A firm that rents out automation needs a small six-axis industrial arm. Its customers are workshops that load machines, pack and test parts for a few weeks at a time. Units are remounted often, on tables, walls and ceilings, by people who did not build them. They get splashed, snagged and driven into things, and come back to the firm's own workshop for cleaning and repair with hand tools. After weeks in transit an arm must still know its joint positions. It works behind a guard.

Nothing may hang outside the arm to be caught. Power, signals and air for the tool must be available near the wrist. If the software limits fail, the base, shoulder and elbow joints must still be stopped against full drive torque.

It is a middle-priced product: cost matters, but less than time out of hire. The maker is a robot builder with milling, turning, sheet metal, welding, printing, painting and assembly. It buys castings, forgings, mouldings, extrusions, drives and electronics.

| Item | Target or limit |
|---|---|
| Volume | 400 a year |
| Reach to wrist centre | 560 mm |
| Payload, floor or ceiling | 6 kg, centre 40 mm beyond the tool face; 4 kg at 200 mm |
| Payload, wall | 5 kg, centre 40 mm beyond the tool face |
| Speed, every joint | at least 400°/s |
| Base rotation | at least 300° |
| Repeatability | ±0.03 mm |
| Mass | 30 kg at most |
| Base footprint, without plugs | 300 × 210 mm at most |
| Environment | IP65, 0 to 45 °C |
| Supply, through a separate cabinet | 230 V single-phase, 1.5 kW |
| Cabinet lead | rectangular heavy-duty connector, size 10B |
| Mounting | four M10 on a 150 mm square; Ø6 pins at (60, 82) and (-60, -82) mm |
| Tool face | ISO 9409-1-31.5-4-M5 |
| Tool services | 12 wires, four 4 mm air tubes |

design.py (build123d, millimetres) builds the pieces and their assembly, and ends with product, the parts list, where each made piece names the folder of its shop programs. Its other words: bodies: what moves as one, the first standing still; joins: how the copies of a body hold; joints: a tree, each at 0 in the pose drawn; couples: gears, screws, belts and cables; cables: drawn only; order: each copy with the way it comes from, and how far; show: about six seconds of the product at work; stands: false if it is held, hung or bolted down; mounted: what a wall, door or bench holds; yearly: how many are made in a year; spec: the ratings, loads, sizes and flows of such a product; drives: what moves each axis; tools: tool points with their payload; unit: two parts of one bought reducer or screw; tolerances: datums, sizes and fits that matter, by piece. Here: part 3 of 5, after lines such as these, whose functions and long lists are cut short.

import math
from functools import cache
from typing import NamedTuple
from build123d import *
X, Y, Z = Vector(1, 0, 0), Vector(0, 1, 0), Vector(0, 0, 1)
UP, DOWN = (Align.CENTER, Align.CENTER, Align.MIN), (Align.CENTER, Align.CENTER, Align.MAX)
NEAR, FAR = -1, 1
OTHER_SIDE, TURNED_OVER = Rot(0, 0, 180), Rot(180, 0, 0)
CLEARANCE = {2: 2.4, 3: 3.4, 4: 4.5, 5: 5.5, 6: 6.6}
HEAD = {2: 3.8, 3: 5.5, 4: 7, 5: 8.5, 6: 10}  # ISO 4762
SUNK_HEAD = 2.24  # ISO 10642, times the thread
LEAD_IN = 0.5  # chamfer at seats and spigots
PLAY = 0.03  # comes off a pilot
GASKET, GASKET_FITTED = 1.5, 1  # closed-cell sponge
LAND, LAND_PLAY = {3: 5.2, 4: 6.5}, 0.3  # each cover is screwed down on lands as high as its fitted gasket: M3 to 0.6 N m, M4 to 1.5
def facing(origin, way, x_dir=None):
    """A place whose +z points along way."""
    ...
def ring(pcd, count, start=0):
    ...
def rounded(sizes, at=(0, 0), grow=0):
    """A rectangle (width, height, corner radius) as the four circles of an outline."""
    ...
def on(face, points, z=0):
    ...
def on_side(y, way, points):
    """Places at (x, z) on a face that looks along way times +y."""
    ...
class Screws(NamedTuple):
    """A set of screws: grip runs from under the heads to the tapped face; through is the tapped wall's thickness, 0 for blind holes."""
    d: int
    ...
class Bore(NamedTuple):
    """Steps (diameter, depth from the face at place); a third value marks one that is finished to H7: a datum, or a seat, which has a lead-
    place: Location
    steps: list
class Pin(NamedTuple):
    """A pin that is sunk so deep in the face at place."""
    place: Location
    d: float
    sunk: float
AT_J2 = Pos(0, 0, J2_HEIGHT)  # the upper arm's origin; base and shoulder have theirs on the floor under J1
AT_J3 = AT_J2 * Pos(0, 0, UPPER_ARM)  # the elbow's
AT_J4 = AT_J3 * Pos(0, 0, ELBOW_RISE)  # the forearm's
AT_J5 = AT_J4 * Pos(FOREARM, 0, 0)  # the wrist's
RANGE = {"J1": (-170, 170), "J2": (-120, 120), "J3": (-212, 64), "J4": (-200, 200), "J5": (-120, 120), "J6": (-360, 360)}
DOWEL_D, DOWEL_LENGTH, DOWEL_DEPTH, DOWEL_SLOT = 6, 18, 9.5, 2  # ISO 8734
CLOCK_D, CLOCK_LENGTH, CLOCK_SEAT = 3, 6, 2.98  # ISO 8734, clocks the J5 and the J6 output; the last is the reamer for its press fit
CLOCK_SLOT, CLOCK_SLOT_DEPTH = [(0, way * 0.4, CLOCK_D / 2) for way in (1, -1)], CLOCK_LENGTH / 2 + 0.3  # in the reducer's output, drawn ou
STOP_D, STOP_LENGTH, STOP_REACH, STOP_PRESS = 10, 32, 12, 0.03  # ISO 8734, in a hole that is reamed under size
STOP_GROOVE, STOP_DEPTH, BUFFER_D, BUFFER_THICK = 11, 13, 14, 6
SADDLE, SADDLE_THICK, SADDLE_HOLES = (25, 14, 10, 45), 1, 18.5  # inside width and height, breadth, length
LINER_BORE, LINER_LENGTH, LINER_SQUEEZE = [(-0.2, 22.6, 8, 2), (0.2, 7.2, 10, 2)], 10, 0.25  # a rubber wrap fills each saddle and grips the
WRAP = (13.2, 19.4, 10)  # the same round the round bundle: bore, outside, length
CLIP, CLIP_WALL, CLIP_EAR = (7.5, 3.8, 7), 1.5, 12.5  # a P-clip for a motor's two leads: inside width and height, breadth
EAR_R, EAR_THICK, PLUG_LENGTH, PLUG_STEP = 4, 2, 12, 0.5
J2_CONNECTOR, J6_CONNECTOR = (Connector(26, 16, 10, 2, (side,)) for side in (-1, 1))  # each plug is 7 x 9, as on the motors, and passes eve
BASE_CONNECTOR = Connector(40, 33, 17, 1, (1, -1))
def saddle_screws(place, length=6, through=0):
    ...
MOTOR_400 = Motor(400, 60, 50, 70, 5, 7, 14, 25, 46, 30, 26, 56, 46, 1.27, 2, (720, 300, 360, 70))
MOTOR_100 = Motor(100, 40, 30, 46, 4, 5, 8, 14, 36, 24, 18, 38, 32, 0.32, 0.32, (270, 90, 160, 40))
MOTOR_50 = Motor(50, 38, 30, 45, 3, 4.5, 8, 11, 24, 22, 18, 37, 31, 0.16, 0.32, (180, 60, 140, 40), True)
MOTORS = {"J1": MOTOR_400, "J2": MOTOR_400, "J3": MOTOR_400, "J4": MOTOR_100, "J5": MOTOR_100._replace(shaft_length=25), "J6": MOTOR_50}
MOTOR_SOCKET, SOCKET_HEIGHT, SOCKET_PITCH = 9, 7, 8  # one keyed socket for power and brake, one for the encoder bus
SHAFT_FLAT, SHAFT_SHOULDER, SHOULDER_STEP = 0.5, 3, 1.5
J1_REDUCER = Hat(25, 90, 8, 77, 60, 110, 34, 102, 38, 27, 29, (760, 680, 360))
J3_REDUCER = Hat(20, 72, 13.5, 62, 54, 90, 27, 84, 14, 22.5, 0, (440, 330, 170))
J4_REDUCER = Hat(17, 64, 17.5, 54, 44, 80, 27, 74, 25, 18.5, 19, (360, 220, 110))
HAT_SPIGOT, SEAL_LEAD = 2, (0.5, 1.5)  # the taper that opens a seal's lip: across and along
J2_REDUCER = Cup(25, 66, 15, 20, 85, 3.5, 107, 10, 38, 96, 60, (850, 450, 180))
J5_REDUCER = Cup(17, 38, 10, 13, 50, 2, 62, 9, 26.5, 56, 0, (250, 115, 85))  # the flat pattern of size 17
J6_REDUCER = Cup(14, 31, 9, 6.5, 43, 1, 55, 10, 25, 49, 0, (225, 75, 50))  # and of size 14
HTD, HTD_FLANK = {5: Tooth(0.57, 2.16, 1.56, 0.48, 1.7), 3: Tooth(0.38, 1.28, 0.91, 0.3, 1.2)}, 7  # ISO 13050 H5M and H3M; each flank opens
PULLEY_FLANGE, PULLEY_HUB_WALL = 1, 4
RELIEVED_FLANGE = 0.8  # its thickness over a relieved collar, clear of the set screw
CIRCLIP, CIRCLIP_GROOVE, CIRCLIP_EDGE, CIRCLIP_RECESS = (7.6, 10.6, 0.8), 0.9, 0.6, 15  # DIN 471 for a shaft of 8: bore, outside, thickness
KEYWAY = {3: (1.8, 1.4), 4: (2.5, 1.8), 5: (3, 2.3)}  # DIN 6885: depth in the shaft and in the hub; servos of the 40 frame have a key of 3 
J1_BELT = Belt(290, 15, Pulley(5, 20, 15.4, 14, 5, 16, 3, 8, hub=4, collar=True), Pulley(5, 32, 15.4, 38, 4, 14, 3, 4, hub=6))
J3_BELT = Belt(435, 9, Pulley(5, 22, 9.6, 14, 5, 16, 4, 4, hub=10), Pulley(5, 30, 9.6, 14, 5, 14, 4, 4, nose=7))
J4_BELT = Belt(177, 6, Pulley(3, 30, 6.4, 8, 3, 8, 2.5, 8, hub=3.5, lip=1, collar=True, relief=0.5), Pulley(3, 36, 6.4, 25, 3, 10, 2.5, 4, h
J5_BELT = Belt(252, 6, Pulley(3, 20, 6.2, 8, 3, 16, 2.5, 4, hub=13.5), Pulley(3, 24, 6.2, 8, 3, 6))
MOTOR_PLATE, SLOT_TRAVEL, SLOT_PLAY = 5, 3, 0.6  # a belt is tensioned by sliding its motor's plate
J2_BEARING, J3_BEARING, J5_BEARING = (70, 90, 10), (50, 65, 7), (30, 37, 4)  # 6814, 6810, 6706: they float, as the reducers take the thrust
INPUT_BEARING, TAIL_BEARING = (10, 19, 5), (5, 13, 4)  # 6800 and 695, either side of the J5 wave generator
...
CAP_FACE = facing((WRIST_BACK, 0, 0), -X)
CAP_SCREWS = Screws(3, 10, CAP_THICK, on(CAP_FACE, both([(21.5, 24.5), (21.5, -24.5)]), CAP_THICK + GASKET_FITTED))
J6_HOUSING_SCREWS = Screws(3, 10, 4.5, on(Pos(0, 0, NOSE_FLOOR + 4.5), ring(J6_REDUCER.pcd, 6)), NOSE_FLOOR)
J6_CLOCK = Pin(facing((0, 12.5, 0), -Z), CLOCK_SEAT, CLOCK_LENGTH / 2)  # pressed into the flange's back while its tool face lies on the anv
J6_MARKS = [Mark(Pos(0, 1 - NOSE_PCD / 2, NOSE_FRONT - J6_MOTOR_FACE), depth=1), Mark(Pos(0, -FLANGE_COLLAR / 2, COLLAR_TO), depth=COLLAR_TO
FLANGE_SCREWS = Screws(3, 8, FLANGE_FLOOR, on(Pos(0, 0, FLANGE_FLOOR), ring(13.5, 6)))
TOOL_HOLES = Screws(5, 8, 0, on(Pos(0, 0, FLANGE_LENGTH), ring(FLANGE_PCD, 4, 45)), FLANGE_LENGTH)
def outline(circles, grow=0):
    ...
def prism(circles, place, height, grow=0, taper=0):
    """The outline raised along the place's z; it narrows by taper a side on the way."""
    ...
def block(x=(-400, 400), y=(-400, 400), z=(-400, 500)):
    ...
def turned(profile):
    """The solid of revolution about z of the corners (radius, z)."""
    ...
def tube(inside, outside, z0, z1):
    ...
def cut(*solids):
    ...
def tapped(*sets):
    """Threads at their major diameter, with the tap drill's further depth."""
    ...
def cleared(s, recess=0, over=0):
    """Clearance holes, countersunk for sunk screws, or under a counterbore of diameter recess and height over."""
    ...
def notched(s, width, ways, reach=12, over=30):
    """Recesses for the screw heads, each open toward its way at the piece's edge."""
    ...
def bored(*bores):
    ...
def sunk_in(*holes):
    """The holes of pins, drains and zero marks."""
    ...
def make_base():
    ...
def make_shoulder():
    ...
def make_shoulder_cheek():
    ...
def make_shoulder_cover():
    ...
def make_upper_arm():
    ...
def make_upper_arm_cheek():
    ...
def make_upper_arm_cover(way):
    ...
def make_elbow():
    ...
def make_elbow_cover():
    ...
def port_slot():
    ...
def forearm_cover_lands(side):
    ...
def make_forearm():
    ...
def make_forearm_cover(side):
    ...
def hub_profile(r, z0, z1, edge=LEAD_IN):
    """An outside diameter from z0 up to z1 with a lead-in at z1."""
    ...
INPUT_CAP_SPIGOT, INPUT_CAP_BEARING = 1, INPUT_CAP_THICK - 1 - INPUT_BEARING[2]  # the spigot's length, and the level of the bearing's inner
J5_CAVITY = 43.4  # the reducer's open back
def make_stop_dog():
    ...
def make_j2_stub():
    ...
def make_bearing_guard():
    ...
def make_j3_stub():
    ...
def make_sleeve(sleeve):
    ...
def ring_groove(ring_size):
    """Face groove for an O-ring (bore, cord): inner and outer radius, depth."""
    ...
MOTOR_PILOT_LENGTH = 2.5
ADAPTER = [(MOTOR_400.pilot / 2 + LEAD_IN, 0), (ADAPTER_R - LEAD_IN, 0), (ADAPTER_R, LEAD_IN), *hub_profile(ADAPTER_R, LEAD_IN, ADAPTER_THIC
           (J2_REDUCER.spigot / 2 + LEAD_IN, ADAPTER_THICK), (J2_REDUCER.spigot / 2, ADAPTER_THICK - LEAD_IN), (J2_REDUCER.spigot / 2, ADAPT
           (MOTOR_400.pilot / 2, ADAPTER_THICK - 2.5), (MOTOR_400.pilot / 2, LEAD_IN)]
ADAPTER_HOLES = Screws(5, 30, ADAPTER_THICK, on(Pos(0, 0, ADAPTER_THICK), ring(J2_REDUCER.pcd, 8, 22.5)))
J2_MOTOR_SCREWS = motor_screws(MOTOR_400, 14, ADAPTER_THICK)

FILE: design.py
ADAPTER_GROOVES = [(Pos(0, 0, ADAPTER_THICK), ADAPTER_RING), (TURNED_OVER, MOTOR_RING)]


def make_j2_adapter():
    with BuildPart() as adapter:
        add(turned(ADAPTER))
        for face, ring_size in ADAPTER_GROOVES:
            inner, outer, depth = ring_groove(ring_size)
            cut(tube(2 * inner, 2 * outer, -depth, 0).moved(face))
        cleared(ADAPTER_HOLES)
        tapped(J2_MOTOR_SCREWS)
    return adapter.solid()


NOSE_SHOULDER, NOSE_LENGTH, NOSE_BORE_R = WRIST_FRONT - J6_MOTOR_FACE, NOSE_FRONT - J6_MOTOR_FACE, J6_REDUCER.flange / 2
NOSE = [(MOTOR_50.pilot / 2 + LEAD_IN, 0), ((NOSE_SPIGOT - PLAY) / 2 - LEAD_IN, 0), ((NOSE_SPIGOT - PLAY) / 2, LEAD_IN), ((NOSE_SPIGOT - PLAY) / 2, NOSE_SHOULDER),
        *hub_profile(NOSE_R, NOSE_SHOULDER, NOSE_LENGTH, 0.8), (NOSE_BORE_R + 0.3, NOSE_LENGTH), (NOSE_BORE_R, NOSE_LENGTH - 0.3), (NOSE_BORE_R, NOSE_FLOOR), (MOTOR_50.pilot / 2, NOSE_FLOOR), (MOTOR_50.pilot / 2, LEAD_IN)]
NOSE_GROOVE = (NOSE_SPIGOT / 2 - 0.8 * NOSE_RING[1], NOSE_RING_AT - 1, NOSE_RING_AT + 1)  # its floor's radius, from, to
J6_MOTOR_SCREWS = motor_screws(MOTOR_50, 10, NOSE_FLOOR)
NOSE_HOLES = NOSE_SCREWS.moved(J6_MOTOR_PLACE.inverse())
NOSE_NOTCHES = [Vector(seat.position.X, seat.position.Y).normalized() for seat in NOSE_HOLES.seats]


def make_nose():
    """Carries the J6 motor behind its floor and the J6 reducer in its bore."""
    with BuildPart() as nose:
        add(turned(NOSE))
        cut(tube(2 * NOSE_GROOVE[0], 2 * NOSE_R, *NOSE_GROOVE[1:]))
        sunk_in(J6_MARKS[0])
        notched(NOSE_HOLES, NOSE_NOTCH, NOSE_NOTCHES)
        cleared(NOSE_HOLES)
        tapped(J6_MOTOR_SCREWS, J6_HOUSING_SCREWS)
    return nose.solid()


FLANGE_PILOT = (J6_REDUCER.centre - PLAY) / 2
FLANGE = [(0, -FLANGE_SPIGOT), (FLANGE_PILOT - 0.3, -FLANGE_SPIGOT), (FLANGE_PILOT, 0.3 - FLANGE_SPIGOT), (FLANGE_PILOT, 0), (FLANGE_D / 2, 0), (FLANGE_D / 2, COLLAR_FROM),
          *hub_profile(FLANGE_COLLAR / 2, COLLAR_FROM, COLLAR_TO), *hub_profile(FLANGE_D / 2 - 0.01, COLLAR_TO, FLANGE_LENGTH),
          (FLANGE_RECESS / 2 + LEAD_IN, FLANGE_LENGTH), (FLANGE_RECESS / 2, FLANGE_LENGTH - LEAD_IN), (FLANGE_RECESS / 2, FLANGE_FLOOR), (0, FLANGE_FLOOR)]
FLANGE_PIN_AT = (0, -FLANGE_PCD / 2, FLANGE_LENGTH)


def make_tool_flange():
    with BuildPart() as flange:
        add(turned(FLANGE))
        cleared(FLANGE_SCREWS)
        tapped(TOOL_HOLES)
        sunk_in(Pin(Pos(FLANGE_PIN_AT), *FLANGE_PIN), J6_CLOCK, J6_MARKS[1])
    return flange.solid()


def pulley_profile(pulley):
    r, bore, lip, hub = pulley.radius, pulley.bore / 2, pulley.radius + pulley.lip, pulley.hub_radius
    flange = RELIEVED_FLANGE if pulley.relief else PULLEY_FLANGE
    behind = [(hub - 0.3, pulley.back), (hub, pulley.back + 0.3), (hub, -flange)] if pulley.hub else []
    ahead = hub_profile(hub, pulley.width, pulley.front, 0.3) if pulley.nose else []
    recess = [] if pulley.screw else [(CIRCLIP_RECESS / 2, 0), (CIRCLIP_RECESS / 2, pulley.back)]
    corners = [*behind, (lip, -flange), (lip, 0), (r, 0), (r, pulley.width), *ahead, (bore + 0.3, pulley.front), (bore, pulley.front - 0.3), (bore, pulley.bore_from + 0.3), (bore + 0.3, pulley.bore_from), *recess]
    return list(dict.fromkeys(corners))


def tooth_outline(pulley):
    """Each groove is a root between two tips, which touch the rim; the first lies on +x."""
    tooth, flank = HTD[pulley.pitch], math.radians(HTD_FLANK)
    root, tip = pulley.radius - tooth.depth + tooth.root, pulley.radius - tooth.tip
    aside = HTD_FLANK + math.degrees(math.asin((tooth.root + tooth.tip - root * math.sin(flank)) / tip))
    rings = [[(x, y, r) for x, y in ring(2 * at, pulley.teeth, start)] for at, start, r in ((tip, -aside, tooth.tip), (root, 0, -tooth.root), (tip, aside, tooth.tip))]
    return [circle for groove in zip(*rings) for circle in groove]


def set_screw(pulley):
    """The place of the set screw's top: it lies on -x and bears on the shaft's flat."""
    return facing((SHAFT_FLAT - pulley.bore / 2 - pulley.screw_length, 0, pulley.screw_level), -X)


def key_place(pulley):
    """The middle of the key's underside, on +x."""
    return facing((pulley.bore / 2 - KEYWAY[pulley.key][0], 0, (pulley.bore_from + pulley.front) / 2), X, Z)


def make_pulley(pulley):
    with BuildPart() as wheel:
        add(turned(pulley_profile(pulley)))
        with BuildSketch():
            Circle(pulley.radius + 1)
            add(outline(tooth_outline(pulley)), mode=Mode.SUBTRACT)
        extrude(amount=pulley.width, mode=Mode.SUBTRACT)
        with BuildSketch(Plane.XY.offset(pulley.back)):
            Rectangle(*pulley.keyway[::-1], align=(Align.MIN, Align.CENTER))
        extrude(amount=pulley.front - pulley.back, mode=Mode.SUBTRACT)
        if pulley.screw:
            with Locations(facing((0, 0, pulley.screw_level), -X)):
                Cylinder(pulley.screw / 2, pulley.hub_radius + 1, align=UP, mode=Mode.SUBTRACT)
    return wheel.solid()


# ---- Sheet pieces, each on z = 0
def flat(circles, thick, holes=(), slots=()):
    """holes: (x, y, diameter); slots: (x, y, width), along x."""
    with BuildPart() as plate:
        with BuildSketch():
            add(outline(circles))
            for x, y, d in holes:
                with Locations((x, y)):
                    Circle(d / 2, mode=Mode.SUBTRACT)
            for x, y, width in slots:
                with Locations((x, y)):
                    SlotCenterToCenter(SLOT_TRAVEL, width, mode=Mode.SUBTRACT)
        extrude(amount=thick)
    return plate.solid()


def spots(screws, place, d=None):
    """The screws' holes as seen in a flat piece at that place."""
    return [(*tuple((place.inverse() * seat).position)[:2], d or CLEARANCE[screws.d]) for seat in screws.seats]


PLATE_PILOT_PLAY = 0.4
MOTOR_PLATES = {  # motor, outline, slots, the screws in them; the slots run along x
    "J1": (MOTOR_400, rounded((61, 81, 5)), [(-b, a) for a, b in J1_SLOTS], 4),
    "J3": (MOTOR_400, J3_PLATE, J3_SLOTS, 4),
    "J4": (MOTOR_100, [(16.3, -16.3, 5), (ELBOW_POST.seats[0].position.X, 0, 4), (16.3, 16.3, 5), (-1.5, 25.5, 4.5), (-15.5, 25.5, 4.5), (-16.3, 16.3, 5), (-16.3, -16.3, 5), (-15.5, -25.5, 4.5), (-1.5, -25.5, 4.5)], J4_SLOTS, 3),
    "J5": (MOTOR_100, rounded((42, 59.6, 4)), J5_SLOTS, 3)}


def plate_motor_screws(motor):
    return motor_screws(motor, motor.flange + MOTOR_PLATE, MOTOR_PLATE)


def plate_threads(joint):
    return [plate_motor_screws(MOTORS[joint])] + [ELBOW_POST] * (joint == "J4")


def make_motor_plate(joint):
    motor, circles, slots, d = MOTOR_PLATES[joint]
    with BuildPart() as plate:
        add(flat(circles, MOTOR_PLATE, [(0, 0, motor.pilot + PLATE_PILOT_PLAY)], [(x, y, d + SLOT_PLAY) for x, y in slots]))
        tapped(*plate_threads(joint))
    return plate.solid()


SIDE_PLACE = PAD_FACE * Pos(0, 0, GASKET_FITTED)
JACK_HOLE = 3


def make_side_plate():
    with BuildPart() as plate:
        add(flat(SIDE_PLATE, SIDE_THICK, [(*BUTTON_AT, BUTTON_HOLE), *[(x, y, JACK_HOLE) for x, y in JACK_HOLES]]))
        cleared(SIDE_SCREWS.moved(SIDE_PLACE.inverse()))
    return plate.solid()


BOTTOM_PLACE = BOTTOM_FACE * Pos(0, 0, GASKET_FITTED)
STANDOFF_HOLES = [(BOARD_AT[0] + x, BOARD_AT[1] + y, STANDOFF_D) for x, y in BOARD_HOLES]


def make_bottom_plate():
    with BuildPart() as plate:
        add(flat(BOTTOM, BOTTOM_THICK, STANDOFF_HOLES))
        cleared(BOTTOM_SCREWS.moved(BOTTOM_PLACE.inverse()))
    return plate.solid()


def make_port_plate():
    with BuildPart() as plate:
        add(flat(rounded(PORT_PLATE), PORT_THICK))
        cleared(PORT_SCREWS.moved(PORT_FACE.inverse()))
        tapped(AIR_OUTLETS.moved(PORT_FACE.inverse()), SIGNAL_SOCKET.moved(PORT_FACE.inverse()))
    return plate.solid()


def make_wrist_cap():
    return flat(rounded(CAP), CAP_THICK, spots(CAP_SCREWS, CAP_FACE))


def bent_strip(corners, thick, width):
    """A strip whose middle runs through the corners (x, z), bent at an inner radius of one thickness."""
    with BuildPart() as strip:
        with BuildSketch(Plane.XZ):
            with BuildLine():
                FilletPolyline(*corners, radius=1.5 * thick)
            trace(line_width=thick)
        extrude(amount=width / 2, both=True)
    return strip.solid()


SADDLE_LINE = [(way * x, z) for way in (-1, 1) for x, z in [(SADDLE[3] / 2, SADDLE_THICK / 2), ((SADDLE[0] + SADDLE_THICK) / 2, SADDLE_THICK / 2), ((SADDLE[0] + SADDLE_THICK) / 2, SADDLE[1] + SADDLE_THICK / 2)][::-way]]
BRACKET_LINE = [(BRACKET_FOOT, -BRACKET_THICK / 2), (BRACKET_WEB, -BRACKET_THICK / 2), (BRACKET_WEB, -BRACKET_DROP),
                *[((SADDLE[1] + BRACKET_THICK) / 2, -BRACKET_DROP - down) for down in (0, BRACKET_TONGUE)]]
BRACKET_THREADS = [screws.moved(BRACKET_PLACE.inverse()) for screws in (BASE_SADDLE_SCREWS, BASE_CONNECTOR_SCREWS)]


def make_harness_saddle():
    with BuildPart() as saddle:
        add(bent_strip(SADDLE_LINE, SADDLE_THICK, SADDLE[2]))
        cleared(saddle_screws(Location()))
    return saddle.solid()


def make_harness_bracket():  # holds the harness still under the J1 bore
    with BuildPart() as bracket:
        add(bent_strip(BRACKET_LINE, BRACKET_THICK, BRACKET_WIDTH))
        cleared(BRACKET_SCREWS.moved(BRACKET_PLACE.inverse()))
        tapped(*BRACKET_THREADS)
    return bracket.solid()


GASKET_RIM, GASKET_WEB = 3, 1.5  # the least width, and the least outside a land


def round_lands(edge, lands, place):
    """A hole for each land, which is open to the gasket's edge where that is near."""
    holes = []
    for land in lands:
        at, r = Vector(*tuple((place.inverse() * land.place).position)[:2]), (land.d + LAND_PLAY) / 2
        way = edge.closest_points(Vertex(at))[0] - at
        holes.append(prism([(p.X, p.Y, r) for p in ([at] if way.length > r + GASKET_WEB else [at, at + way * 3])], Location(), GASKET))
    cut(*holes)


def rim_gasket(cover, place, lands):
    """Follows the rim of a cast cover, which lies on the place's z = 0."""
    rim = max(cover.moved(place.inverse()).faces().filter_by(Plane.XY).filter_by_position(Axis.Z, -0.01, 0.01), key=lambda face: face.area)
    with BuildPart() as gasket:
        extrude(rim, GASKET, dir=Z)
        round_lands(rim.outer_wire(), lands, place)
    return gasket.solid()


def frame_gasket(circles, window, screws, place):
    with BuildPart() as gasket:
        add(flat(circles, GASKET))
        cut(window)
        round_lands(outline(circles).outer_wire(), screws.lands, place)
    return gasket.solid()


def opening(circles, grow=0):
    return prism(circles, Location(), GASKET, grow)


SHOULDER_RIM = facing((0, COVER_RIM, 0), Y)
ARM_RIM = facing((0, -COVER_RIM, 0), -Y)
FOREARM_RIM = facing((0, FOREARM_SEAT + GASKET_FITTED, 0), Y)
UNDER_RIM, SQUEEZED = Pos(0, 0, -(GASKET + GASKET_FITTED) / 2), Pos(0, 0, (GASKET_FITTED - GASKET) / 2)


def make_shoulder_gasket():
    return rim_gasket(make_shoulder_cover(), SHOULDER_RIM, SHOULDER_COVER_SCREWS.lands)


def make_upper_arm_gasket():
    return rim_gasket(make_upper_arm_cover(NEAR), ARM_RIM, ARM_COVER_SCREWS[NEAR].lands)


def make_elbow_gasket():
    return rim_gasket(make_elbow_cover(), HOOD_RIM, HOOD_SCREWS.lands)


def make_forearm_gasket(side):
    return rim_gasket(make_forearm_cover(side), FOREARM_RIM, forearm_cover_lands(side))


def make_side_gasket():
    return frame_gasket(SIDE_PLATE, opening(rounded(SIDE_WINDOW, SIDE_WINDOW_AT)), SIDE_SCREWS, PAD_FACE)


def make_bottom_gasket():
    window = opening(BOTTOM, -GASKET_RIM - 1).cut(*[opening([(x, y, BOTTOM_BOSS)]) for x, y in BOTTOM_HOLES])
    return frame_gasket(BOTTOM, window, BOTTOM_SCREWS, BOTTOM_FACE)


def make_socket_gasket():
    return frame_gasket(rounded(SOCKET_FLANGE), opening(rounded(SOCKET_WINDOW)), SOCKET_SCREWS, SOCKET_FACE)


def make_port_gasket():
    return frame_gasket(rounded(PORT_PLATE), opening(port_slot()), PORT_SCREWS, PORT_FACE)


def make_wrist_gasket():
    return frame_gasket(rounded(CAP), opening(rounded(WRIST_TUNNEL)), CAP_SCREWS, CAP_FACE)


BOARD_HOLE, BOARD_CORNER, CELL_X, CELL_PEG = 3.2, 2, 6, (6, 23.25, 2.6)  # the pegs are those of a Keystone 2460 AA holder


def make_battery_board():
    return flat(rounded((*BOARD[:2], BOARD_CORNER)), BOARD[2], [(x, y, BOARD_HOLE) for x, y in BOARD_HOLES] + [(CELL_X + way * CELL_PEG[0], way * CELL_PEG[1], CELL_PEG[2]) for way in (1, -1)])


# ---- Bought units
def flatted(d, z0, z1):
    """A shaft end with its flat toward -x."""
    return tube(0, d, z0, z1) - block(x=(SHAFT_FLAT - d / 2, -100))


def make_key(pulley):
    with BuildPart() as key:
        with BuildSketch():
            SlotOverall(pulley.key_length, pulley.key)
        extrude(amount=pulley.key)
    return key.solid()


def keyed_shaft(pulley, place, end):
    """From the shoulder that the pulley at place lies against, to the level end."""
    shoulder = max(((place * Pos(0, 0, z)).position.Z for z in (pulley.back, pulley.front)), key=lambda z: abs(z - end))
    return flatted(pulley.bore - 0.02, shoulder, end) - make_key(pulley).moved(place * key_place(pulley)), shoulder


def rotor_d(motor):
    return round(motor.frame / 2)


def make_stator(motor):
    """Flange, pilot, stack and end shield; the flange face lies on z = 0."""
    r, shaft = rotor_d(motor) / 2 + 0.3, motor.shaft / 2 + 0.1
    with BuildPart() as stator:
        with BuildSketch():
            RectangleRounded(motor.frame, motor.frame, motor.frame / 8)
            with Locations(ring(motor.pcd, 4, 45)):
                Circle(CLEARANCE[motor.screw] / 2, mode=Mode.SUBTRACT)
        extrude(amount=-motor.flange)
        with BuildSketch():
            Rectangle(motor.frame, motor.frame)
            Rectangle(motor.pcd - HEAD[motor.screw] - 1, motor.pcd - HEAD[motor.screw] - 1, rotation=45, mode=Mode.INTERSECT)
        extrude(amount=-motor.stator)
        Cylinder((motor.pilot - PLAY) / 2, MOTOR_PILOT_LENGTH, align=UP)
        cut(turned([(0, 3), (shaft + SHOULDER_STEP, 3), (shaft + SHOULDER_STEP, -motor.flange), (r, -motor.flange), (r, 4 - motor.stator), (shaft, 4 - motor.stator), (shaft, -motor.stator), (0, -motor.stator)]))
    return stator.solid()


def shaft_screw(motor):
    d = 5 if motor.shaft > 10 else 3
    return Screws(d, 2 * d, 2, [Pos(0, 0, motor.shaft_length + 2)])


def make_rotor(motor, pulley=None):
    """Magnet core, tail and shaft: keyed for a pulley, or flatted and tapped for a wave generator."""
    with BuildPart() as rotor:
        add([tube(0, motor.shaft - 0.01, -motor.stator - motor.brake - 4, 0), tube(0, motor.shaft + 2 * SHOULDER_STEP, -motor.flange - 0.1, SHAFT_SHOULDER)])
        add(tube(0, rotor_d(motor), 4.1 - motor.stator, -motor.flange - 0.1))
        if pulley:
            add(keyed_shaft(pulley, Pos(0, 0, SHAFT_SHOULDER - pulley.back), motor.shaft_length)[0])
        else:
            add(flatted(motor.shaft - 0.01, SHAFT_SHOULDER, motor.shaft_length))
            tapped(shaft_screw(motor))
    return rotor.solid()


def motor_sockets(motor):
    """The outer faces of the power socket and of the encoder's."""
    return [facing((motor.frame / 2 - 0.5, 0, -motor.stator - motor.brake - 4.5 - k * SOCKET_PITCH), X) for k in range(2)]


J6_SOCKET_THREADS = J6_PLUG_SCREWS.moved(J6_MOTOR_PLACE.inverse())


def make_brake(motor):
    with BuildPart() as brake:
        add(tube(motor.shaft + 0.2, motor.brake_d, -motor.stator - motor.brake, -motor.stator))
        if motor.one_socket:
            with Locations(J6_MOTOR_PLACE.inverse() * J6_PLUG_PLACE):
                Box(*J6_SOCKET[:2], 5, align=DOWN)
            tapped(J6_SOCKET_THREADS)
    return brake.solid()

def make_j6_plug():
    """Its hood clamps the two leads."""
    with BuildPart() as plug:
        add(flat(rounded((*J6_SOCKET[:2], 2)), J6_PLUG, spots(J6_PLUG_SCREWS, J6_PLUG_PLACE)))
        add(prism(rounded((J6_HOOD[0], J6_SOCKET[1], 2)), Pos(0, 0, J6_PLUG), J6_HOOD[1]))
    return plug.solid()


def make_encoder(motor):
    """Each socket is drawn with its plug in"""
    top = -motor.stator - motor.brake
    with BuildPart() as encoder:
        with Locations((0, 0, top)):
            Cylinder(motor.encoder_d / 2, motor.encoder, align=DOWN)
        fillet(encoder.edges().sort_by(Axis.Z)[0], 1.5)
        if not motor.one_socket:
            with Locations(motor_sockets(motor)):
                Box(MOTOR_SOCKET, SOCKET_HEIGHT, 10, align=DOWN)
        with Locations((0, 0, top)):
            Cylinder(motor.shaft / 2 + 0.1, 5, align=DOWN, mode=Mode.SUBTRACT)
    return encoder.solid()


def wave_d(unit):
    return round(2.45 * unit.size)


def make_hat_hub(hat, screws):
    """Circular spline with the crossed-roller bearing's inner ring."""
    top, cup, shaft = hat.length - 3.1, wave_d(hat) / 2 + 0.7, hat.shaft / 2 + 0.1
    with BuildPart() as hub:
        add(turned([(shaft, -HAT_SPIGOT), ((hat.spigot - PLAY) / 2, -HAT_SPIGOT), ((hat.spigot - PLAY) / 2, 0), (hat.hub / 2, 0), (hat.hub / 2, top), (cup, top), (cup, 3), (shaft, 3)]))
        tapped(screws)
    return hub.solid()


def make_hat_output(hat, screws):
    """Flexspline with its brim, and the bearing's outer ring."""
    r, outside, brim, inside = hat.hub / 2 + 0.1, (hat.flange - PLAY) / 2, hat.length - 3, wave_d(hat) / 2 + 0.1
    with BuildPart() as output:
        add(turned([(r, hat.hub_length), (outside - SEAL_LEAD[0], hat.hub_length), (outside, hat.hub_length + SEAL_LEAD[1]), (outside, hat.length), (hat.bore / 2, hat.length), (hat.bore / 2, brim), (inside, brim), (inside, 4), (inside + 0.5, 4), (inside + 0.5, brim), (r, brim)]))
        cleared(screws)
    return output.solid()


def make_hat_input(hat, pulley, place):
    """Wave generator on the input shaft; the shaft's two bearings stay inside the unit."""
    end, shoulder = keyed_shaft(pulley, place, -hat.shaft_length)
    with BuildPart() as generator:
        add([end, tube(0, hat.shaft + 2 * SHOULDER_STEP, shoulder, -HAT_SPIGOT - 0.5), tube(0, hat.shaft - 0.02, -HAT_SPIGOT - 0.5, hat.length - 3.1), tube(0, wave_d(hat), 3.1, 3.1 + hat.size * 0.4)])
        if hat.bore:
            Cylinder(hat.bore / 2, 200, mode=Mode.SUBTRACT)
    return generator.solid()


def make_cup_housing(cup, screws, sunk=False):
    """Circular spline with its flange, and the crossed-roller bearing's outer ring. That of J5 is open at the back."""
    back, flange, inside, body = -cup.length, cup.flange_length - cup.length, max(cup.output, wave_d(cup) + 1.2) / 2 + 0.1, (cup.body - PLAY) / 2
    mouth, spigot = (cup.size if cup.spigot else 12) / 2 + 0.1, [((cup.spigot - PLAY) / 2, back), ((cup.spigot - PLAY) / 2, back - 2)] if cup.spigot else []
    rear = [(J5_CAVITY / 2, back)] if cup == J5_REDUCER else [(mouth, back - 2 * bool(cup.spigot)), (mouth, back + 1), (inside, back + 1)]
    with BuildPart() as housing:
        add(turned([(cup.output / 2 + 0.1, -cup.setback), (body - SEAL_LEAD[0], -cup.setback), (body, -cup.setback - SEAL_LEAD[1]), (body, flange), ((cup.flange - PLAY) / 2, flange),
                    ((cup.flange - PLAY) / 2, back + 0.3), (cup.flange / 2 - 0.3, back), *spigot, *rear, (inside, 1 - cup.output_length), (cup.output / 2 + 0.1, 1 - cup.output_length)]))
        cleared(screws, HEAD[screws.d] + 0.3 if sunk else 0, cup.flange_length)
    return housing.solid()


TAIL_AT, OIL_PORT = -1 - TAIL_BEARING[2], 4


def make_cup_output(cup, screws, clock=None):
    """Output flange with the flexspline; that of J2 has ports for its oil, that of J5 holds the outer ring of the input shaft's tail bearing; those of J5 and J6 have a slot for a dowel."""
    inside, floor = wave_d(cup) / 2 + 0.1, -cup.output_length
    with BuildPart() as output:
        add([tube(cup.centre, cup.output - PLAY, floor, 0), tube(cup.centre, 2 * inside + 1, floor, floor + 0.9), tube(2 * inside, 2 * inside + 1, 1.5 - cup.length, floor)])
        bored(Bore(Location(), [(cup.centre, 1, "seat")]))
        tapped(screws)
        if clock:
            cut(prism(CLOCK_SLOT, clock, CLOCK_SLOT_DEPTH))
        if cup == J2_REDUCER:
            sunk_in(*[Pin(Pos(seat.position.X, seat.position.Y), OIL_PORT, cup.output_length) for seat in J2_DRAINS.moved((AT_J2 * J2_PLACE).inverse()).seats])
        if cup == J5_REDUCER:
            add(make_ring(TAIL_BEARING, True).moved(Pos(0, 0, TAIL_AT)))
    return output.solid()


def make_cup_generator(cup, motor):
    """Wave generator on the shaft of the motor behind it."""
    back, hub = -cup.length, cup.size if cup.spigot else 12
    face = back - (ADAPTER_THICK if cup.spigot else NOSE_FLOOR)
    with BuildPart() as generator:
        add([tube(0, wave_d(cup), back + 1.1, back + 1.1 + cup.size * 0.4), tube(0, hub, face + SHAFT_SHOULDER, face + motor.shaft_length + 2)])
        cut(flatted(motor.shaft, face, face + motor.shaft_length))
        cleared(shaft_screw(motor).moved(Pos(0, 0, face)))
    return generator.solid()


def make_j5_generator(place):
    """Wave generator on a shaft of its own, between its tail bearing and the cap's."""
    cup, seat = J5_REDUCER, -J5_REDUCER.length - INPUT_CAP_BEARING
    end, shoulder = keyed_shaft(J5_BELT.driven, place, place.position.Z - CIRCLIP_GROOVE - CIRCLIP_EDGE)
    with BuildPart() as generator:
        add(tube(0, wave_d(cup), 1.5 - cup.length, 1.5 - cup.length + cup.size * 0.4))
        cut(tube(0, INPUT_CAP_HUB + 1.5, -cup.length, seat + 0.8))
        add([end, tube(0, INPUT_BEARING[0] + 0.01, shoulder, seat), tube(0, INPUT_BEARING[0] + 2, seat, seat + 2), tube(0, TAIL_BEARING[0] + 2, seat, TAIL_AT), tube(0, TAIL_BEARING[0], TAIL_AT, -1)])
        add(make_ring(TAIL_BEARING, False).moved(Pos(0, 0, TAIL_AT)))
        cut(tube(CIRCLIP[0], CIRCLIP_RECESS, -CIRCLIP_GROOVE, 0).moved(place))
    return generator.solid()


def make_belt(belt):
    """About the driven pulley at the origin and the motor's on +x; drawn without its teeth"""
    circles = [(0, 0, belt.driven.radius), (belt.centres, 0, belt.driver.radius)]
    with BuildPart() as band:
        extrude(outline(circles, HTD[belt.driver.pitch].back), belt.width / 2, both=True)
        extrude(outline(circles), belt.width / 2, both=True, mode=Mode.SUBTRACT)
    return band.solid()


def make_ring(bearing, outer):
    """One ring of a sealed thin-section ball bearing; the inner one carries the row of balls."""
    inside, outside, width = bearing
    middle, ball = (inside + outside) / 2, (outside - inside) / 4
    with BuildPart() as race:
        add(tube(middle + 0.1, outside, 0, width) if outer else tube(inside, inside + 1.2 * ball, 0, width))
        chamfer(race.edges().filter_by(GeomType.CIRCLE).group_by(SortBy.RADIUS)[-1 if outer else 0], 0.2)
        with Locations((0, 0, width / 2)):
            Torus(middle / 2, ball / 2 + 0.03 * outer, mode=Mode.SUBTRACT if outer else Mode.ADD)
    return race.solid()


def make_lip_seal(seal):
    """Its closed back lies on z = 0."""
    inside, outside, width = seal[0] / 2, seal[1] / 2, seal[2]
    skin = (outside - inside) / 5
    return turned([(inside + skin / 2, 0), (outside, 0), (outside, width), (outside - skin, width), (outside - skin, skin), (inside + 1.5 * skin, skin), (inside + 1.5 * skin, 0.85 * width),
                   (inside + skin / 2, 0.85 * width), (inside - 0.1, 0.65 * width), (inside + skin / 2, 0.45 * width)])


def make_o_ring(size):
    return Solid.make_torus((size[0] + size[1]) / 2, size[1] / 2)


def hexagon(across, z0, z1):
    with BuildPart() as bar:
        with BuildSketch(Plane.XY.offset(z0)):
            RegularPolygon(across / 2, 6, major_radius=False)
        extrude(amount=z1 - z0)
    return bar.solid()


KEY = {2: 1.5, 3: 2.5, 4: 3, 5: 4, 6: 5}


@cache
def make_screw(d, length, sunk=False):
    """ISO 4762, or ISO 10642 if sunk."""
    r, head, tip = d / 2, HEAD[d] / 2, [(d / 2, 0.12 * d - length), (0.38 * d, -length), (0, -length)]
    with BuildPart() as screw:
        add(turned([(0, 0), (SUNK_HEAD * r, 0), (r, r - SUNK_HEAD * r), *tip] if sunk else [(0, d), (head - 0.1 * d, d), (head, 0.9 * d), (head, 0), (r, 0), *tip]))
        cut(hexagon(KEY[d] - 0.5, -1.3, 0) if sunk else hexagon(KEY[d], 0.45 * d, d))
    return screw.solid()


def make_set_screw(d, length):
    with BuildPart() as screw:
        add(turned([(0, 0), (d / 2, 0), (d / 2, 0.12 * d - length), (0.38 * d, -length), (0, -length)]))
        cut(hexagon(d / 2, -0.39 * length, 0))
    return screw.solid()


def make_dowel(d, length):
    return turned([(0, 0), (0.42 * d, 0), (d / 2, 0.08 * d), *hub_profile(d / 2, 0.08 * d, length, 0.08 * d)[1:], (0, length)])


def make_buffer():
    return tube(0, BUFFER_D, 0, BUFFER_THICK)


def make_oil_plug(port, head, key):
    with BuildPart() as plug:
        add(turned([(0, -port.length), (port.d / 2, -port.length), (port.d / 2, 0), *hub_profile(head / 2, 0, 3), (0, 3)]))
        cut(hexagon(key, -port.d / 3, 3))
    return plug.solid()


def make_circlip():
    """It lies under z = 0, and is open toward -x; drawn without its lugs"""
    return tube(*CIRCLIP[:2], -CIRCLIP[2], 0) - block((0, -10), (-1, 1))


def make_belt_plug():
    neck, wall = BELT_PORT_D / 2, BELT_TOP - BELT_RECESS[1]
    return turned([(0, -wall - 1), (neck, -wall - 1), (neck + 1, -wall), (neck, -wall), (neck, 0), *hub_profile(BELT_PLUG_D / 2, 0, 0.8), (0, 0.8)])


CELL, CELL_HOLDER, CELL_FLOOR = (14.5, 50.5, 1), (17, 57, 15), 5  # diameter, length and height over the board; width, length and height; the trough's sides


def make_battery_cell():
    """Lithium cell in its holder, which stands on z = 0 and has two pegs in the board."""
    with BuildPart() as cell:
        Box(*CELL_HOLDER, align=UP)
        with Locations((0, 0, CELL_FLOOR)):
            Box(CELL_HOLDER[0], CELL[1], CELL_HOLDER[2], align=UP, mode=Mode.SUBTRACT)
        add(Solid.make_cylinder(CELL[0] / 2, CELL[1], Plane((0, -CELL[1] / 2, CELL[2] + CELL[0] / 2), z_dir=Y)))
        with Locations(on(Location(), [(way * CELL_PEG[0], way * CELL_PEG[1]) for way in (1, -1)])):
            Cylinder(CELL_PEG[2] / 2, BOARD[2], align=DOWN)
    return cell.solid()


STANDOFF_FLOOR = 2


def make_standoff():
    return turned([(0, 0), (STANDOFF_D / 2, 0), (STANDOFF_D / 2, STANDOFF), (BOARD_SCREWS.d / 2, STANDOFF), (BOARD_SCREWS.d / 2, STANDOFF_FLOOR), (0, STANDOFF_FLOOR)])


def make_air_union():
    """Push-in for Ø4 tube outside, M5 through the wall, and inside a barb for the tube's Ø2.5 bore."""
    with BuildPart() as union:
        add(turned([(1, -11), (1.2, -11), (1.6, -9), (1.35, -9), (1.35, -5), (2.5, -5), (2.5, 0), (4, 0), (4, 4), (3.2, 4), (3.2, 5), (3.8, 5), (3.8, 6), (2, 6), (2, 1), (1, 1)]))
        add(hexagon(8, 0, 3) - tube(0, 4, 0, 3))
    return union.solid()


def make_signal_socket():
    """Twelve poles, with its sealing cap, and the harness's plug in its back."""
    with BuildPart() as socket:
        add(turned([(0, -SIGNAL_SOCKET.length), (6, -SIGNAL_SOCKET.length), (6, 0), (7.5, 0), (7.5, 2.5), (6.5, 2.5), (6.5, 4), *hub_profile(8, 4, 16, 1), (0, 16)]))
        Box(MOTOR_SOCKET, SOCKET_HEIGHT, PLUG_LENGTH, align=DOWN)
    return socket.solid()


def make_vent():
    with BuildPart() as vent:
        add([tube(0, 12, -6, 0), hexagon(15, 0, 3), turned([(0, 3), *hub_profile(7, 3, 6, 1), (0, 6)])])
    return vent.solid()


SOCKET_MODULES, MODULE_PITCH = [(3, 4, 2.6), (3, 4, 2.6), (4, 9, 1.6)], 15  # contacts across and along, and their diameter


def make_main_socket():
    """Han 10B bulkhead housing with its three modules, and the pivots of its locking lever."""
    with BuildPart() as socket:
        add(flat(rounded(SOCKET_FLANGE), 4, spots(SOCKET_SCREWS, SOCKET_FACE)))
        add(prism(rounded((73, 43, 7)), Pos(0, 0, 4), 15))
        add(prism(rounded((69, 38, 6)), Pos(0, 0, 19), 6))
        cut(prism(rounded((64, 33, 4)), Pos(0, 0, 17), 8), prism(rounded((64, 33, 4)), Location(), 6))
        for k, (across, along, d) in enumerate(SOCKET_MODULES):
            with Locations(((k - 1) * MODULE_PITCH, 0, 12)):
                with GridLocations((MODULE_PITCH - 2) / across, 28 / along, across, along):
                    Cylinder(d / 2, 5, align=UP, mode=Mode.SUBTRACT)
        add([Solid.make_cylinder(3, 4, Plane((way * 36, 0, 11), z_dir=X * way)) for way in (1, -1)])
    return socket.solid()


def make_tie_post():
    with BuildPart() as post:
        add([hexagon(POST_ACROSS, 0, POST_LENGTH), tube(0, ELBOW_POST.d, -POST_THREAD, 0)])
        tapped(POST_SCREW)
    return post.solid()


def make_harness_tie():
    """Round a post at the origin, and the bundle on +x."""
    loop = [(0, 0, TIE_POST), (TIE_POST + TIE_BUNDLE, 0, TIE_BUNDLE)]
    with BuildPart() as tie:
        extrude(outline(loop, TIE_THICK), TIE_WIDTH / 2, both=True)
        with Locations((TIE_POST + 2 * TIE_BUNDLE, 0, 0)):
            Box(4, 7, TIE_WIDTH, align=(Align.MIN, Align.CENTER, Align.CENTER))
        extrude(outline(loop), TIE_WIDTH / 2, both=True, mode=Mode.SUBTRACT)
    return tie.solid()


def make_harness_wrap():
    return tube(*WRAP[:2], -WRAP[2] / 2, WRAP[2] / 2)


def make_saddle_liner():
    with BuildPart() as liner:
        with BuildSketch(Plane.XZ):
            with Locations((0, SADDLE[1] / 2)):
                RectangleRounded(SADDLE[0], SADDLE[1] + 2 * LINER_SQUEEZE, SADDLE_THICK)
            for x, *sizes in LINER_BORE:
                with Locations((x, SADDLE[1] / 2)):
                    RectangleRounded(*sizes, mode=Mode.SUBTRACT)
        extrude(amount=LINER_LENGTH / 2, both=True)
    return liner.solid()


def make_connector(sizes):
    """The plugs are drawn in place"""
    pitch = sizes.width / sizes.plugs
    with BuildPart() as connector:
        with Locations((-PLUG_LENGTH / 2, 0, 0)):
            Box(sizes.length - PLUG_LENGTH, sizes.width, sizes.height, align=UP)
        with Locations(((sizes.length - PLUG_LENGTH) / 2, 0, PLUG_STEP)):
            with GridLocations(0, pitch, 1, sizes.plugs):
                Box(PLUG_LENGTH, pitch - 2 * PLUG_STEP, sizes.height - 2 * PLUG_STEP, align=UP)
        for way in sizes.ears:
            add(flat([(0, way * sizes.reach, EAR_R), (-EAR_R, way * (sizes.width / 2 - 1), EAR_R)], EAR_THICK, [(0, way * sizes.reach, CLEARANCE[3])]))
    return connector.solid()


def make_lead_clip():
    """It closes round the leads, which run along x."""
    width, height, breadth = CLIP
    with BuildPart() as clip:
        with BuildSketch(Plane.YZ):
            with Locations((0, CLIP_WALL + height / 2)):
                SlotOverall(width + 2 * CLIP_WALL, height + 2 * CLIP_WALL)
                SlotOverall(width, height, mode=Mode.SUBTRACT)
        extrude(amount=breadth / 2, both=True)
        add(flat([(0, breadth / 2, breadth / 2), (0, CLIP_EAR, breadth / 2)], CLIP_WALL, spots(CLIP_SCREW, CLIP_PLACE)))
    return clip.solid()


def make_earth_lug():
    """Ring terminal; its barrel lies along -x."""
    width, thick, length = EARTH_LUG
    with BuildPart() as lug:
        add(flat([(0, 0, width / 2), (2 - length, 0, 2)], thick, [(0, 0, CLEARANCE[EARTH_STUD.d])]))
        add(Solid.make_cylinder(2, 7, Plane((-length, 0, 2.3), z_dir=X)))
    return lug.solid()


def make_lock_washer():
    return tube(CLEARANCE[EARTH_STUD.d], EARTH_LUG[0], 0, LOCK_WASHER)


def make_brake_button():
    """Flat bezel; its nut behind the plate is a piece of its own."""
    with BuildPart() as button:
        add(turned([(0, -16), (8, -16), (8, 0), *hub_profile(13, 0, 1.5, 0.8), (4.5, 1.5), (4.5, 0.8), *hub_profile(3.8, 0.8, 2.2, 0.6), (0, 2.2)]))
    return button.solid()


def make_button_nut():
    return hexagon(19, -3, 0) - tube(0, 16, -3, 0)


# ---- Places in the product
REDUCER_AT = {"J1": J1_PLACE, "J2": AT_J2 * J2_PLACE, "J3": AT_J2 * J3_PLACE, "J4": AT_J3 * J4_PLACE, "J5": AT_J4 * J5_PLACE, "J6": AT_J5 * J6_PLACE}
MOTOR_AT = {"J1": J1_MOTOR_PLACE, "J2": AT_J2 * J2_MOTOR_PLACE, "J3": AT_J2 * J3_MOTOR_PLACE, "J4": AT_J3 * J4_MOTOR_PLACE, "J5": AT_J4 * J5_MOTOR_PLACE, "J6": AT_J5 * J6_MOTOR_PLACE}
REDUCERS = {"J1": J1_REDUCER, "J2": J2_REDUCER, "J3": J3_REDUCER, "J4": J4_REDUCER, "J5": J5_REDUCER, "J6": J6_REDUCER}
BELTS = {"J1": J1_BELT, "J3": J3_BELT, "J4": J4_BELT, "J5": J5_BELT}
BELT_PLAY = 0.2  # beside each flange


def z_of(place):
    return Plane(place).z_dir


def drive_places(joint):
    """Belt, motor pulley and reducer pulley: the two flanges lie on opposite edges of the belt."""
    belt, way = BELTS[joint], z_of(MOTOR_AT[joint])
    driver, half = MOTOR_AT[joint] * Pos(0, 0, SHAFT_SHOULDER - belt.driver.back), belt.width / 2 + BELT_PLAY
    middle = driver.position + way * half
    centre = REDUCER_AT[joint].position + way * (middle - REDUCER_AT[joint].position).dot(way)
    return facing(centre, way, middle - centre), driver, facing(centre + way * half, -way, Plane(REDUCER_AT[joint]).x_dir)


def seal_place(bearing_at):
    """The seal turns its back on the bearing."""
    return bearing_at * Pos(0, 0, -SEAL_GAP) * TURNED_OVER


BELT_AT, DRIVER_AT, DRIVEN_AT = ({joint: drive_places(joint)[k] for joint in BELTS} for k in range(3))
DRIVEN_IN_REDUCER = {joint: REDUCER_AT[joint].inverse() * DRIVEN_AT[joint] for joint in BELTS}
J2_STUB_AT, J3_STUB_AT = AT_J2 * J2_STUB_BORE.place, AT_J3 * J3_STUB_BORE.place
J2_BEARING_AT, J3_BEARING_AT = AT_J2 * facing((0, -J2_BEARING_Y, 0), -Y), AT_J3 * facing((0, -J3_BEARING_Y, 0), -Y)
J5_BEARING_AT = AT_J5 * facing((0, J5_BEARING_DEPTH - J5_BEARING[2] - WRIST_SIDE, 0), Y)
INPUT_BEARING_AT = AT_J4 * INPUT_CAP_PLACE * Pos(0, 0, INPUT_CAP_BEARING)
CLOCKS_AT = {"J5": AT_J5 * J5_CLOCK.place, "J6": REDUCER_AT["J6"] * J6_CLOCK.place}
BUTTON_PLACE = SIDE_PLACE * Pos(*BUTTON_AT, 0)
EARTH_STUDS = [EARTH_STUD.seats[0], SHOULDER_STUD.seats[0]]
EARTH_LUGS_AT = [stud * Pos(0, 0, -EARTH_LUG[1]) for stud in EARTH_STUDS]
SADDLES_AT = [SHOULDER_SADDLE, AT_J2 * ARM_SADDLE, AT_J2 * STUB_SADDLE, BASE_SADDLE]
POSTS_AT = [MOTOR_AT["J4"] * ELBOW_POST.seats[0], AT_J4 * FOREARM_POST.seats[0]]
TIES_AT = [post * Pos(0, 0, along) for post, along in zip(POSTS_AT, (ELBOW_TIE, FOREARM_TIE))]
WRAPS_AT = [tie * Pos(TIE_POST + TIE_BUNDLE, 0, 0) for tie in TIES_AT]
CLIPS_AT = [POSTS_AT[0] * Pos(0, 0, POST_LENGTH) * Rot(0, 0, POST_CLIP_TURN) * Pos(0, -CLIP_EAR, 0), AT_J4 * CLIP_PLACE]


def pair(screws, turn):
    return screws._replace(seats=screws.seats + screws.moved(turn).seats)


SCREWS = {  # name: the screws in the product, and the body that carries them
    "Side plate screw": (SIDE_SCREWS, "base"),
    "Bottom plate screw": (BOTTOM_SCREWS, "base"),
    "Socket screw": (SOCKET_SCREWS, "base"),
    "Earth screw": (EARTH_SCREW, "base"),
    "Earth stud": (EARTH_STUD, "base"),
    "Board screw": (BOARD_SCREWS, "base"),
    "Bracket screw": (BRACKET_SCREWS, "base"),
    "Base saddle screw": (BASE_SADDLE_SCREWS, "base"),
    "Base connector screw": (BASE_CONNECTOR_SCREWS, "base"),
    "J1 hub screw": (J1_HUB_SCREWS, "base"),
    "J1 plate screw": (J1_PLATE_SCREWS, "base"),
    "J1 motor screw": (plate_motor_screws(MOTOR_400).moved(MOTOR_AT["J1"]), "base"),
    "J1 output screw": (J1_OUTPUT_SCREWS, "shoulder"),
    "J2 output screw": (J2_OUTPUT_SCREWS, "shoulder"),
    "Shoulder bolt": (SHOULDER_BOLTS, "shoulder"),
    "Shoulder cover screw": (pair(SHOULDER_COVER_SCREWS, OTHER_SIDE), "shoulder"),
    "Shoulder saddle screw": (saddle_screws(SHOULDER_SADDLE), "shoulder"),
    "Shoulder earth stud": (SHOULDER_STUD, "shoulder"),
    "Stop dog screw": (DOG_SCREWS, "shoulder"),
    "J2 housing screw": (J2_HOUSING_SCREWS.moved(AT_J2), "upper arm"),
    "J2 motor screw": (J2_MOTOR_SCREWS.moved(MOTOR_AT["J2"]), "upper arm"),
    "J2 shaft screw, thread lock": (shaft_screw(MOTOR_400).moved(MOTOR_AT["J2"]), "J2 input"),
    "J3 hub screw": (J3_HUB_SCREWS.moved(AT_J2), "upper arm"),
    "J3 plate screw": (J3_PLATE_SCREWS.moved(AT_J2), "upper arm"),
    "J3 motor screw": (plate_motor_screws(MOTOR_400).moved(MOTOR_AT["J3"]), "upper arm"),
    "Upper arm bolt": (ARM_BOLTS.moved(AT_J2), "upper arm"),
    "Upper arm cover screw": (ARM_COVER_SCREWS[FAR]._replace(seats=ARM_COVER_SCREWS[FAR].seats + ARM_COVER_SCREWS[NEAR].seats).moved(AT_J2), "upper arm"),
    "Upper arm saddle screw": (saddle_screws(SADDLES_AT[1]), "upper arm"),
    "Stub saddle screw": (STUB_SADDLE_SCREWS.moved(AT_J2), "upper arm"),
    "J2 connector screw": (J2_CONNECTOR_SCREW.moved(AT_J2), "upper arm"),
    "J3 output screw": (J3_OUTPUT_SCREWS.moved(AT_J3), "elbow"),
    "J4 hub screw": (J4_HUB_SCREWS.moved(AT_J3), "elbow"),
    "J4 plate screw": (J4_PLATE_SCREWS.moved(AT_J3), "elbow"),
    "J4 motor screw": (plate_motor_screws(MOTOR_100).moved(MOTOR_AT["J4"]), "elbow"),
    "Elbow clip screw": (POST_SCREW.moved(POSTS_AT[0]), "elbow"),
    "Elbow cover screw": (HOOD_SCREWS.moved(AT_J3), "elbow"),
    "J4 output screw": (J4_OUTPUT_SCREWS.moved(AT_J4), "forearm"),
    "J5 housing screw": (J5_HOUSING_SCREWS.moved(AT_J4), "forearm"),
    "J5 stub screw": (J5_STUB_SCREWS.moved(AT_J4), "forearm"),
    "J5 plate screw": (J5_PLATE_SCREWS.moved(AT_J4), "forearm"),
    "J5 motor screw": (plate_motor_screws(MOTOR_100).moved(MOTOR_AT["J5"]), "forearm"),
    "Port plate screw": (PORT_SCREWS.moved(AT_J4), "forearm"),
    "Forearm cover screw": (FOREARM_COVER_SCREWS[FAR]._replace(seats=FOREARM_COVER_SCREWS[FAR].seats + FOREARM_COVER_SCREWS[NEAR].moved(TURNED_OVER).seats).moved(AT_J4), "forearm"),
    "Belt cover tip screw": (BELT_TIP_SCREW.moved(AT_J4), "forearm"),
    "Connector screw": (CONNECTOR_SCREW.moved(AT_J4), "forearm"),
    "Clip screw": (CLIP_SCREW.moved(AT_J4), "forearm"),
    "J5 output screw": (J5_OUTPUT_SCREWS.moved(AT_J5), "wrist"),
    "Wrist cap screw": (CAP_SCREWS.moved(AT_J5), "wrist"),
    "Nose screw": (NOSE_SCREWS.moved(AT_J5), "wrist"),
    "J6 motor screw": (J6_MOTOR_SCREWS.moved(MOTOR_AT["J6"]), "wrist"),
    "J6 plug screw": (J6_PLUG_SCREWS.moved(AT_J5), "wrist"),
    "J6 housing screw": (J6_HOUSING_SCREWS.moved(MOTOR_AT["J6"]), "wrist"),

    "J6 shaft screw, thread lock": (shaft_screw(MOTOR_50).moved(MOTOR_AT["J6"]), "J6 input"),
    "Flange screw": (FLANGE_SCREWS.moved(REDUCER_AT["J6"]), "flange")}
FIXED_SCREWS = {"J1": "J1 hub screw", "J2": "J2 housing screw", "J3": "J3 hub screw", "J4": "J4 hub screw", "J5": "J5 housing screw", "J6": "J6 housing screw"}
OUTPUT_SCREWS = {joint: f"{joint} output screw" for joint in RANGE} | {"J6": "Flange screw"}


def fitted(name):
    screws = SCREWS[name][0]
    return [seat * make_screw(screws.d, screws.length, screws.sunk) for seat in screws.seats]


def in_reducer(joint, names):
    return SCREWS[names[joint]][0].moved(REDUCER_AT[joint].inverse())


def pulley_screw(place, pulley):
    return place * set_screw(pulley) * make_set_screw(pulley.screw, pulley.screw_length)


def pulley_key(place, pulley):
    return place * key_place(pulley) * make_key(pulley)


def dowel_places(points, y):
    return on_side(y - DOWEL_LENGTH / 2, FAR, points)


if __name__ == "__main__":
    shoulder_gasket, arm_gasket, saddle, liner = make_shoulder_gasket(), make_upper_arm_gasket(), make_harness_saddle(), make_saddle_liner()
    dowel, stop, clock = make_dowel(DOWEL_D, DOWEL_LENGTH), make_dowel(STOP_D, STOP_LENGTH), make_dowel(CLOCK_D, CLOCK_LENGTH)
    buffer, standoff, air_union, post, tie = make_buffer(), make_standoff(), make_air_union(), make_tie_post(), make_harness_tie()
    wrap, clip, drain_plug = make_harness_wrap(), make_lead_clip(), make_oil_plug(J2_DRAINS, 8, 3)
    assembly = Compound(children=[
        Location() * make_base(),  # Base-1
        PAD_FACE * SQUEEZED * make_side_gasket(),  # Side gasket-1
        SIDE_PLACE * make_side_plate(),  # Side plate-1
        BUTTON_PLACE * Pos(0, 0, SIDE_THICK) * make_brake_button(),  # Brake release button-1
        BUTTON_PLACE * make_button_nut(),  # Button nut-1
        BOTTOM_FACE * SQUEEZED * make_bottom_gasket(),  # Bottom gasket-1
        BOTTOM_PLACE * make_bottom_plate(),  # Bottom plate-1
        *[place * standoff for place in on(BOARD_PLACE, BOARD_HOLES, -STANDOFF)],  # Standoff
        BOARD_PLACE * make_battery_board(),  # Battery board-1
        BOARD_PLACE * Pos(CELL_X, 0, BOARD[2]) * make_battery_cell(),  # Battery cell-1
        SOCKET_FACE * SQUEEZED * make_socket_gasket(),  # Socket gasket-1
        SOCKET_FACE * Pos(0, 0, GASKET_FITTED) * make_main_socket(),  # Main socket-1
        VENT.seats[0] * make_vent(),  # Vent-1
        *[seat * air_union for seat in AIR_INLETS.seats + AIR_OUTLETS.moved(AT_J4).seats],  # Air union
        BRACKET_PLACE * make_harness_bracket(),  # Harness bracket-1
        BASE_CONNECTOR_PLACE * make_connector(BASE_CONNECTOR),  # Base connector-1
        *[stud * Pos(0, 0, -EARTH_STUD.grip) * make_lock_washer() for stud in EARTH_STUDS],  # Earth lock washer
        *[place * make_earth_lug() for place in EARTH_LUGS_AT],  # Earth lug
        Pos(0, 0, BASE_HEIGHT - J1_SEAL[2]) * make_lip_seal(J1_SEAL),  # J1 lip seal-1
        REDUCER_AT["J1"] * make_hat_hub(J1_REDUCER, in_reducer("J1", FIXED_SCREWS)),  # J1 circular spline-1
        REDUCER_AT["J1"] * make_hat_output(J1_REDUCER, in_reducer("J1", OUTPUT_SCREWS)),  # J1 flexspline-1
        REDUCER_AT["J1"] * make_hat_input(J1_REDUCER, J1_BELT.driven, DRIVEN_IN_REDUCER["J1"]),  # J1 wave generator-1
        REDUCER_AT["J1"] * Pos(0, 0, J1_REDUCER.length) * make_sleeve(J1_SLEEVE),  # J1 cable sleeve-1
        Pos(J1_MOTOR_PLACE.position) * make_motor_plate("J1"),  # J1 motor plate-1

        Location() * make_shoulder(),  # Shoulder-1
        Location() * make_shoulder_cheek(),  # Shoulder cheek-1
        *[turn * SHOULDER_RIM * UNDER_RIM * shoulder_gasket for turn in (Location(), OTHER_SIDE)],  # Shoulder gasket
        *[turn * make_shoulder_cover() for turn in (Location(), OTHER_SIDE)],  # Shoulder cover
        *[place * dowel for place in dowel_places(SHOULDER_DOWELS, SHOULDER_SPLIT)],  # Dowel
        *[link * pin.place * Pos(0, 0, -pin.sunk) * stop for link, pin in ((Location(), J1_STOP), (AT_J2, J3_STOP))],  # Stop pin
        DOG_PLACE * make_stop_dog(),  # Stop dog-1
        *[link * pocket * buffer for link, groove in ((Location(), J1_GROOVE), (AT_J2, J2_GROOVE), (AT_J3, J3_GROOVE)) for pocket in groove.pockets],  # Buffer
        J2_PLUG.seats[0] * make_oil_plug(J2_PLUG, 17, 6),  # J2 service plug-1
        *[seat * drain_plug for seat in J2_DRAINS.seats],  # J2 drain plug
        *[place * saddle for place in SADDLES_AT],  # Harness saddle
        *[place * liner for place in SADDLES_AT],  # Saddle liner
        AT_J2 * facing((0, SHOULDER_GAP, 0), Y) * make_lip_seal(J2_SEAL),  # J2 lip seal-1
        REDUCER_AT["J2"] * make_cup_housing(J2_REDUCER, in_reducer("J2", FIXED_SCREWS)._replace(grip=J2_REDUCER.flange_length)),  # J2 circular spline-1
        REDUCER_AT["J2"] * make_cup_output(J2_REDUCER, in_reducer("J2", OUTPUT_SCREWS)),  # J2 flexspline-1
        REDUCER_AT["J2"] * OTHER_SIDE * make_cup_generator(J2_REDUCER, MOTOR_400),  # J2 wave generator-1
        MOTOR_AT["J2"] * make_j2_adapter(),  # J2 motor adapter-1
        MOTOR_AT["J2"] * Pos(0, 0, ADAPTER_THICK - ring_groove(ADAPTER_RING)[2] / 2) * make_o_ring(ADAPTER_RING),  # J2 O-ring-1
        MOTOR_AT["J2"] * Pos(0, 0, ring_groove(MOTOR_RING)[2] / 2) * make_o_ring(MOTOR_RING),  # J2 motor O-ring-1
        J2_STUB_AT * make_j2_stub(),  # J2 bearing stub-1
        J2_BEARING_AT * make_ring(J2_BEARING, False),  # J2 bearing inner ring-1
        J2_BEARING_AT * make_ring(J2_BEARING, True),  # J2 bearing outer ring-1
        seal_place(J2_BEARING_AT) * make_lip_seal(STUB_SEAL[J2_BEARING]),  # J2 stub seal-1
        J2_BEARING_AT * Pos(0, 0, J2_BEARING[2] + GUARD_GAP) * make_bearing_guard(),  # J2 bearing guard-1

        AT_J2 * make_upper_arm(),  # Upper arm-1
        AT_J2 * make_upper_arm_cheek(),  # Upper arm cheek-1
        *[AT_J2 * place * arm_gasket for place in (Pos(0, 2 * COVER_SEAT + GASKET_FITTED, 0) * ARM_RIM * UNDER_RIM, ARM_RIM * UNDER_RIM)],  # Upper arm gasket
        AT_J2 * make_upper_arm_cover(FAR),  # Upper arm belt cover-1
        AT_J2 * make_upper_arm_cover(NEAR),  # Upper arm cable cover-1
        AT_J2 * J2_CONNECTOR_PLACE * make_connector(J2_CONNECTOR),  # J2 connector-1
        *[AT_J2 * place * dowel for place in dowel_places(ARM_DOWELS, ARM_SPLIT)],  # Dowel
        REDUCER_AT["J3"] * make_hat_hub(J3_REDUCER, in_reducer("J3", FIXED_SCREWS)),  # J3 circular spline-1
        REDUCER_AT["J3"] * make_hat_output(J3_REDUCER, in_reducer("J3", OUTPUT_SCREWS)),  # J3 flexspline-1
        REDUCER_AT["J3"] * make_hat_input(J3_REDUCER, J3_BELT.driven, DRIVEN_IN_REDUCER["J3"]),  # J3 wave generator-1
        MOTOR_AT["J3"] * make_motor_plate("J3"),  # J3 motor plate-1
        J3_STUB_AT * make_j3_stub(),  # J3 bearing stub-1
        J3_BEARING_AT * make_ring(J3_BEARING, False),  # J3 bearing inner ring-1
        J3_BEARING_AT * make_ring(J3_BEARING, True),  # J3 bearing outer ring-1
        seal_place(J3_BEARING_AT) * make_lip_seal(STUB_SEAL[J3_BEARING]),  # J3 stub seal-1

        AT_J3 * make_elbow(),  # Elbow housing-1
        AT_J3 * HOOD_RIM * UNDER_RIM * make_elbow_gasket(),  # Elbow gasket-1
        AT_J3 * make_elbow_cover(),  # Elbow cover-1
        REDUCER_AT["J4"] * make_hat_hub(J4_REDUCER, in_reducer("J4", FIXED_SCREWS)),  # J4 circular spline-1
        REDUCER_AT["J4"] * make_hat_output(J4_REDUCER, in_reducer("J4", OUTPUT_SCREWS)),  # J4 flexspline-1
        REDUCER_AT["J4"] * make_hat_input(J4_REDUCER, J4_BELT.driven, DRIVEN_IN_REDUCER["J4"]),  # J4 wave generator-1
        REDUCER_AT["J4"] * Pos(0, 0, J4_REDUCER.length) * make_sleeve(J4_SLEEVE),  # J4 cable sleeve-1
        MOTOR_AT["J4"] * make_motor_plate("J4"),  # J4 motor plate-1
        *[place * post for place in POSTS_AT],  # Tie post
        *[place * tie for place in TIES_AT],  # Harness tie
        *[place * wrap for place in WRAPS_AT],  # Harness wrap
        *[place * clip for place in CLIPS_AT],  # Lead clip

        AT_J4 * make_forearm(),  # Forearm-1
        AT_J4 * FOREARM_RIM * UNDER_RIM * make_forearm_gasket(FAR),  # Forearm belt gasket-1
        AT_J4 * make_forearm_cover(FAR),  # Forearm belt cover-1
        AT_J4 * BELT_PORT * make_belt_plug(),  # Belt plug-1
        AT_J4 * TURNED_OVER * FOREARM_RIM * UNDER_RIM * make_forearm_gasket(NEAR),  # Forearm cable gasket-1
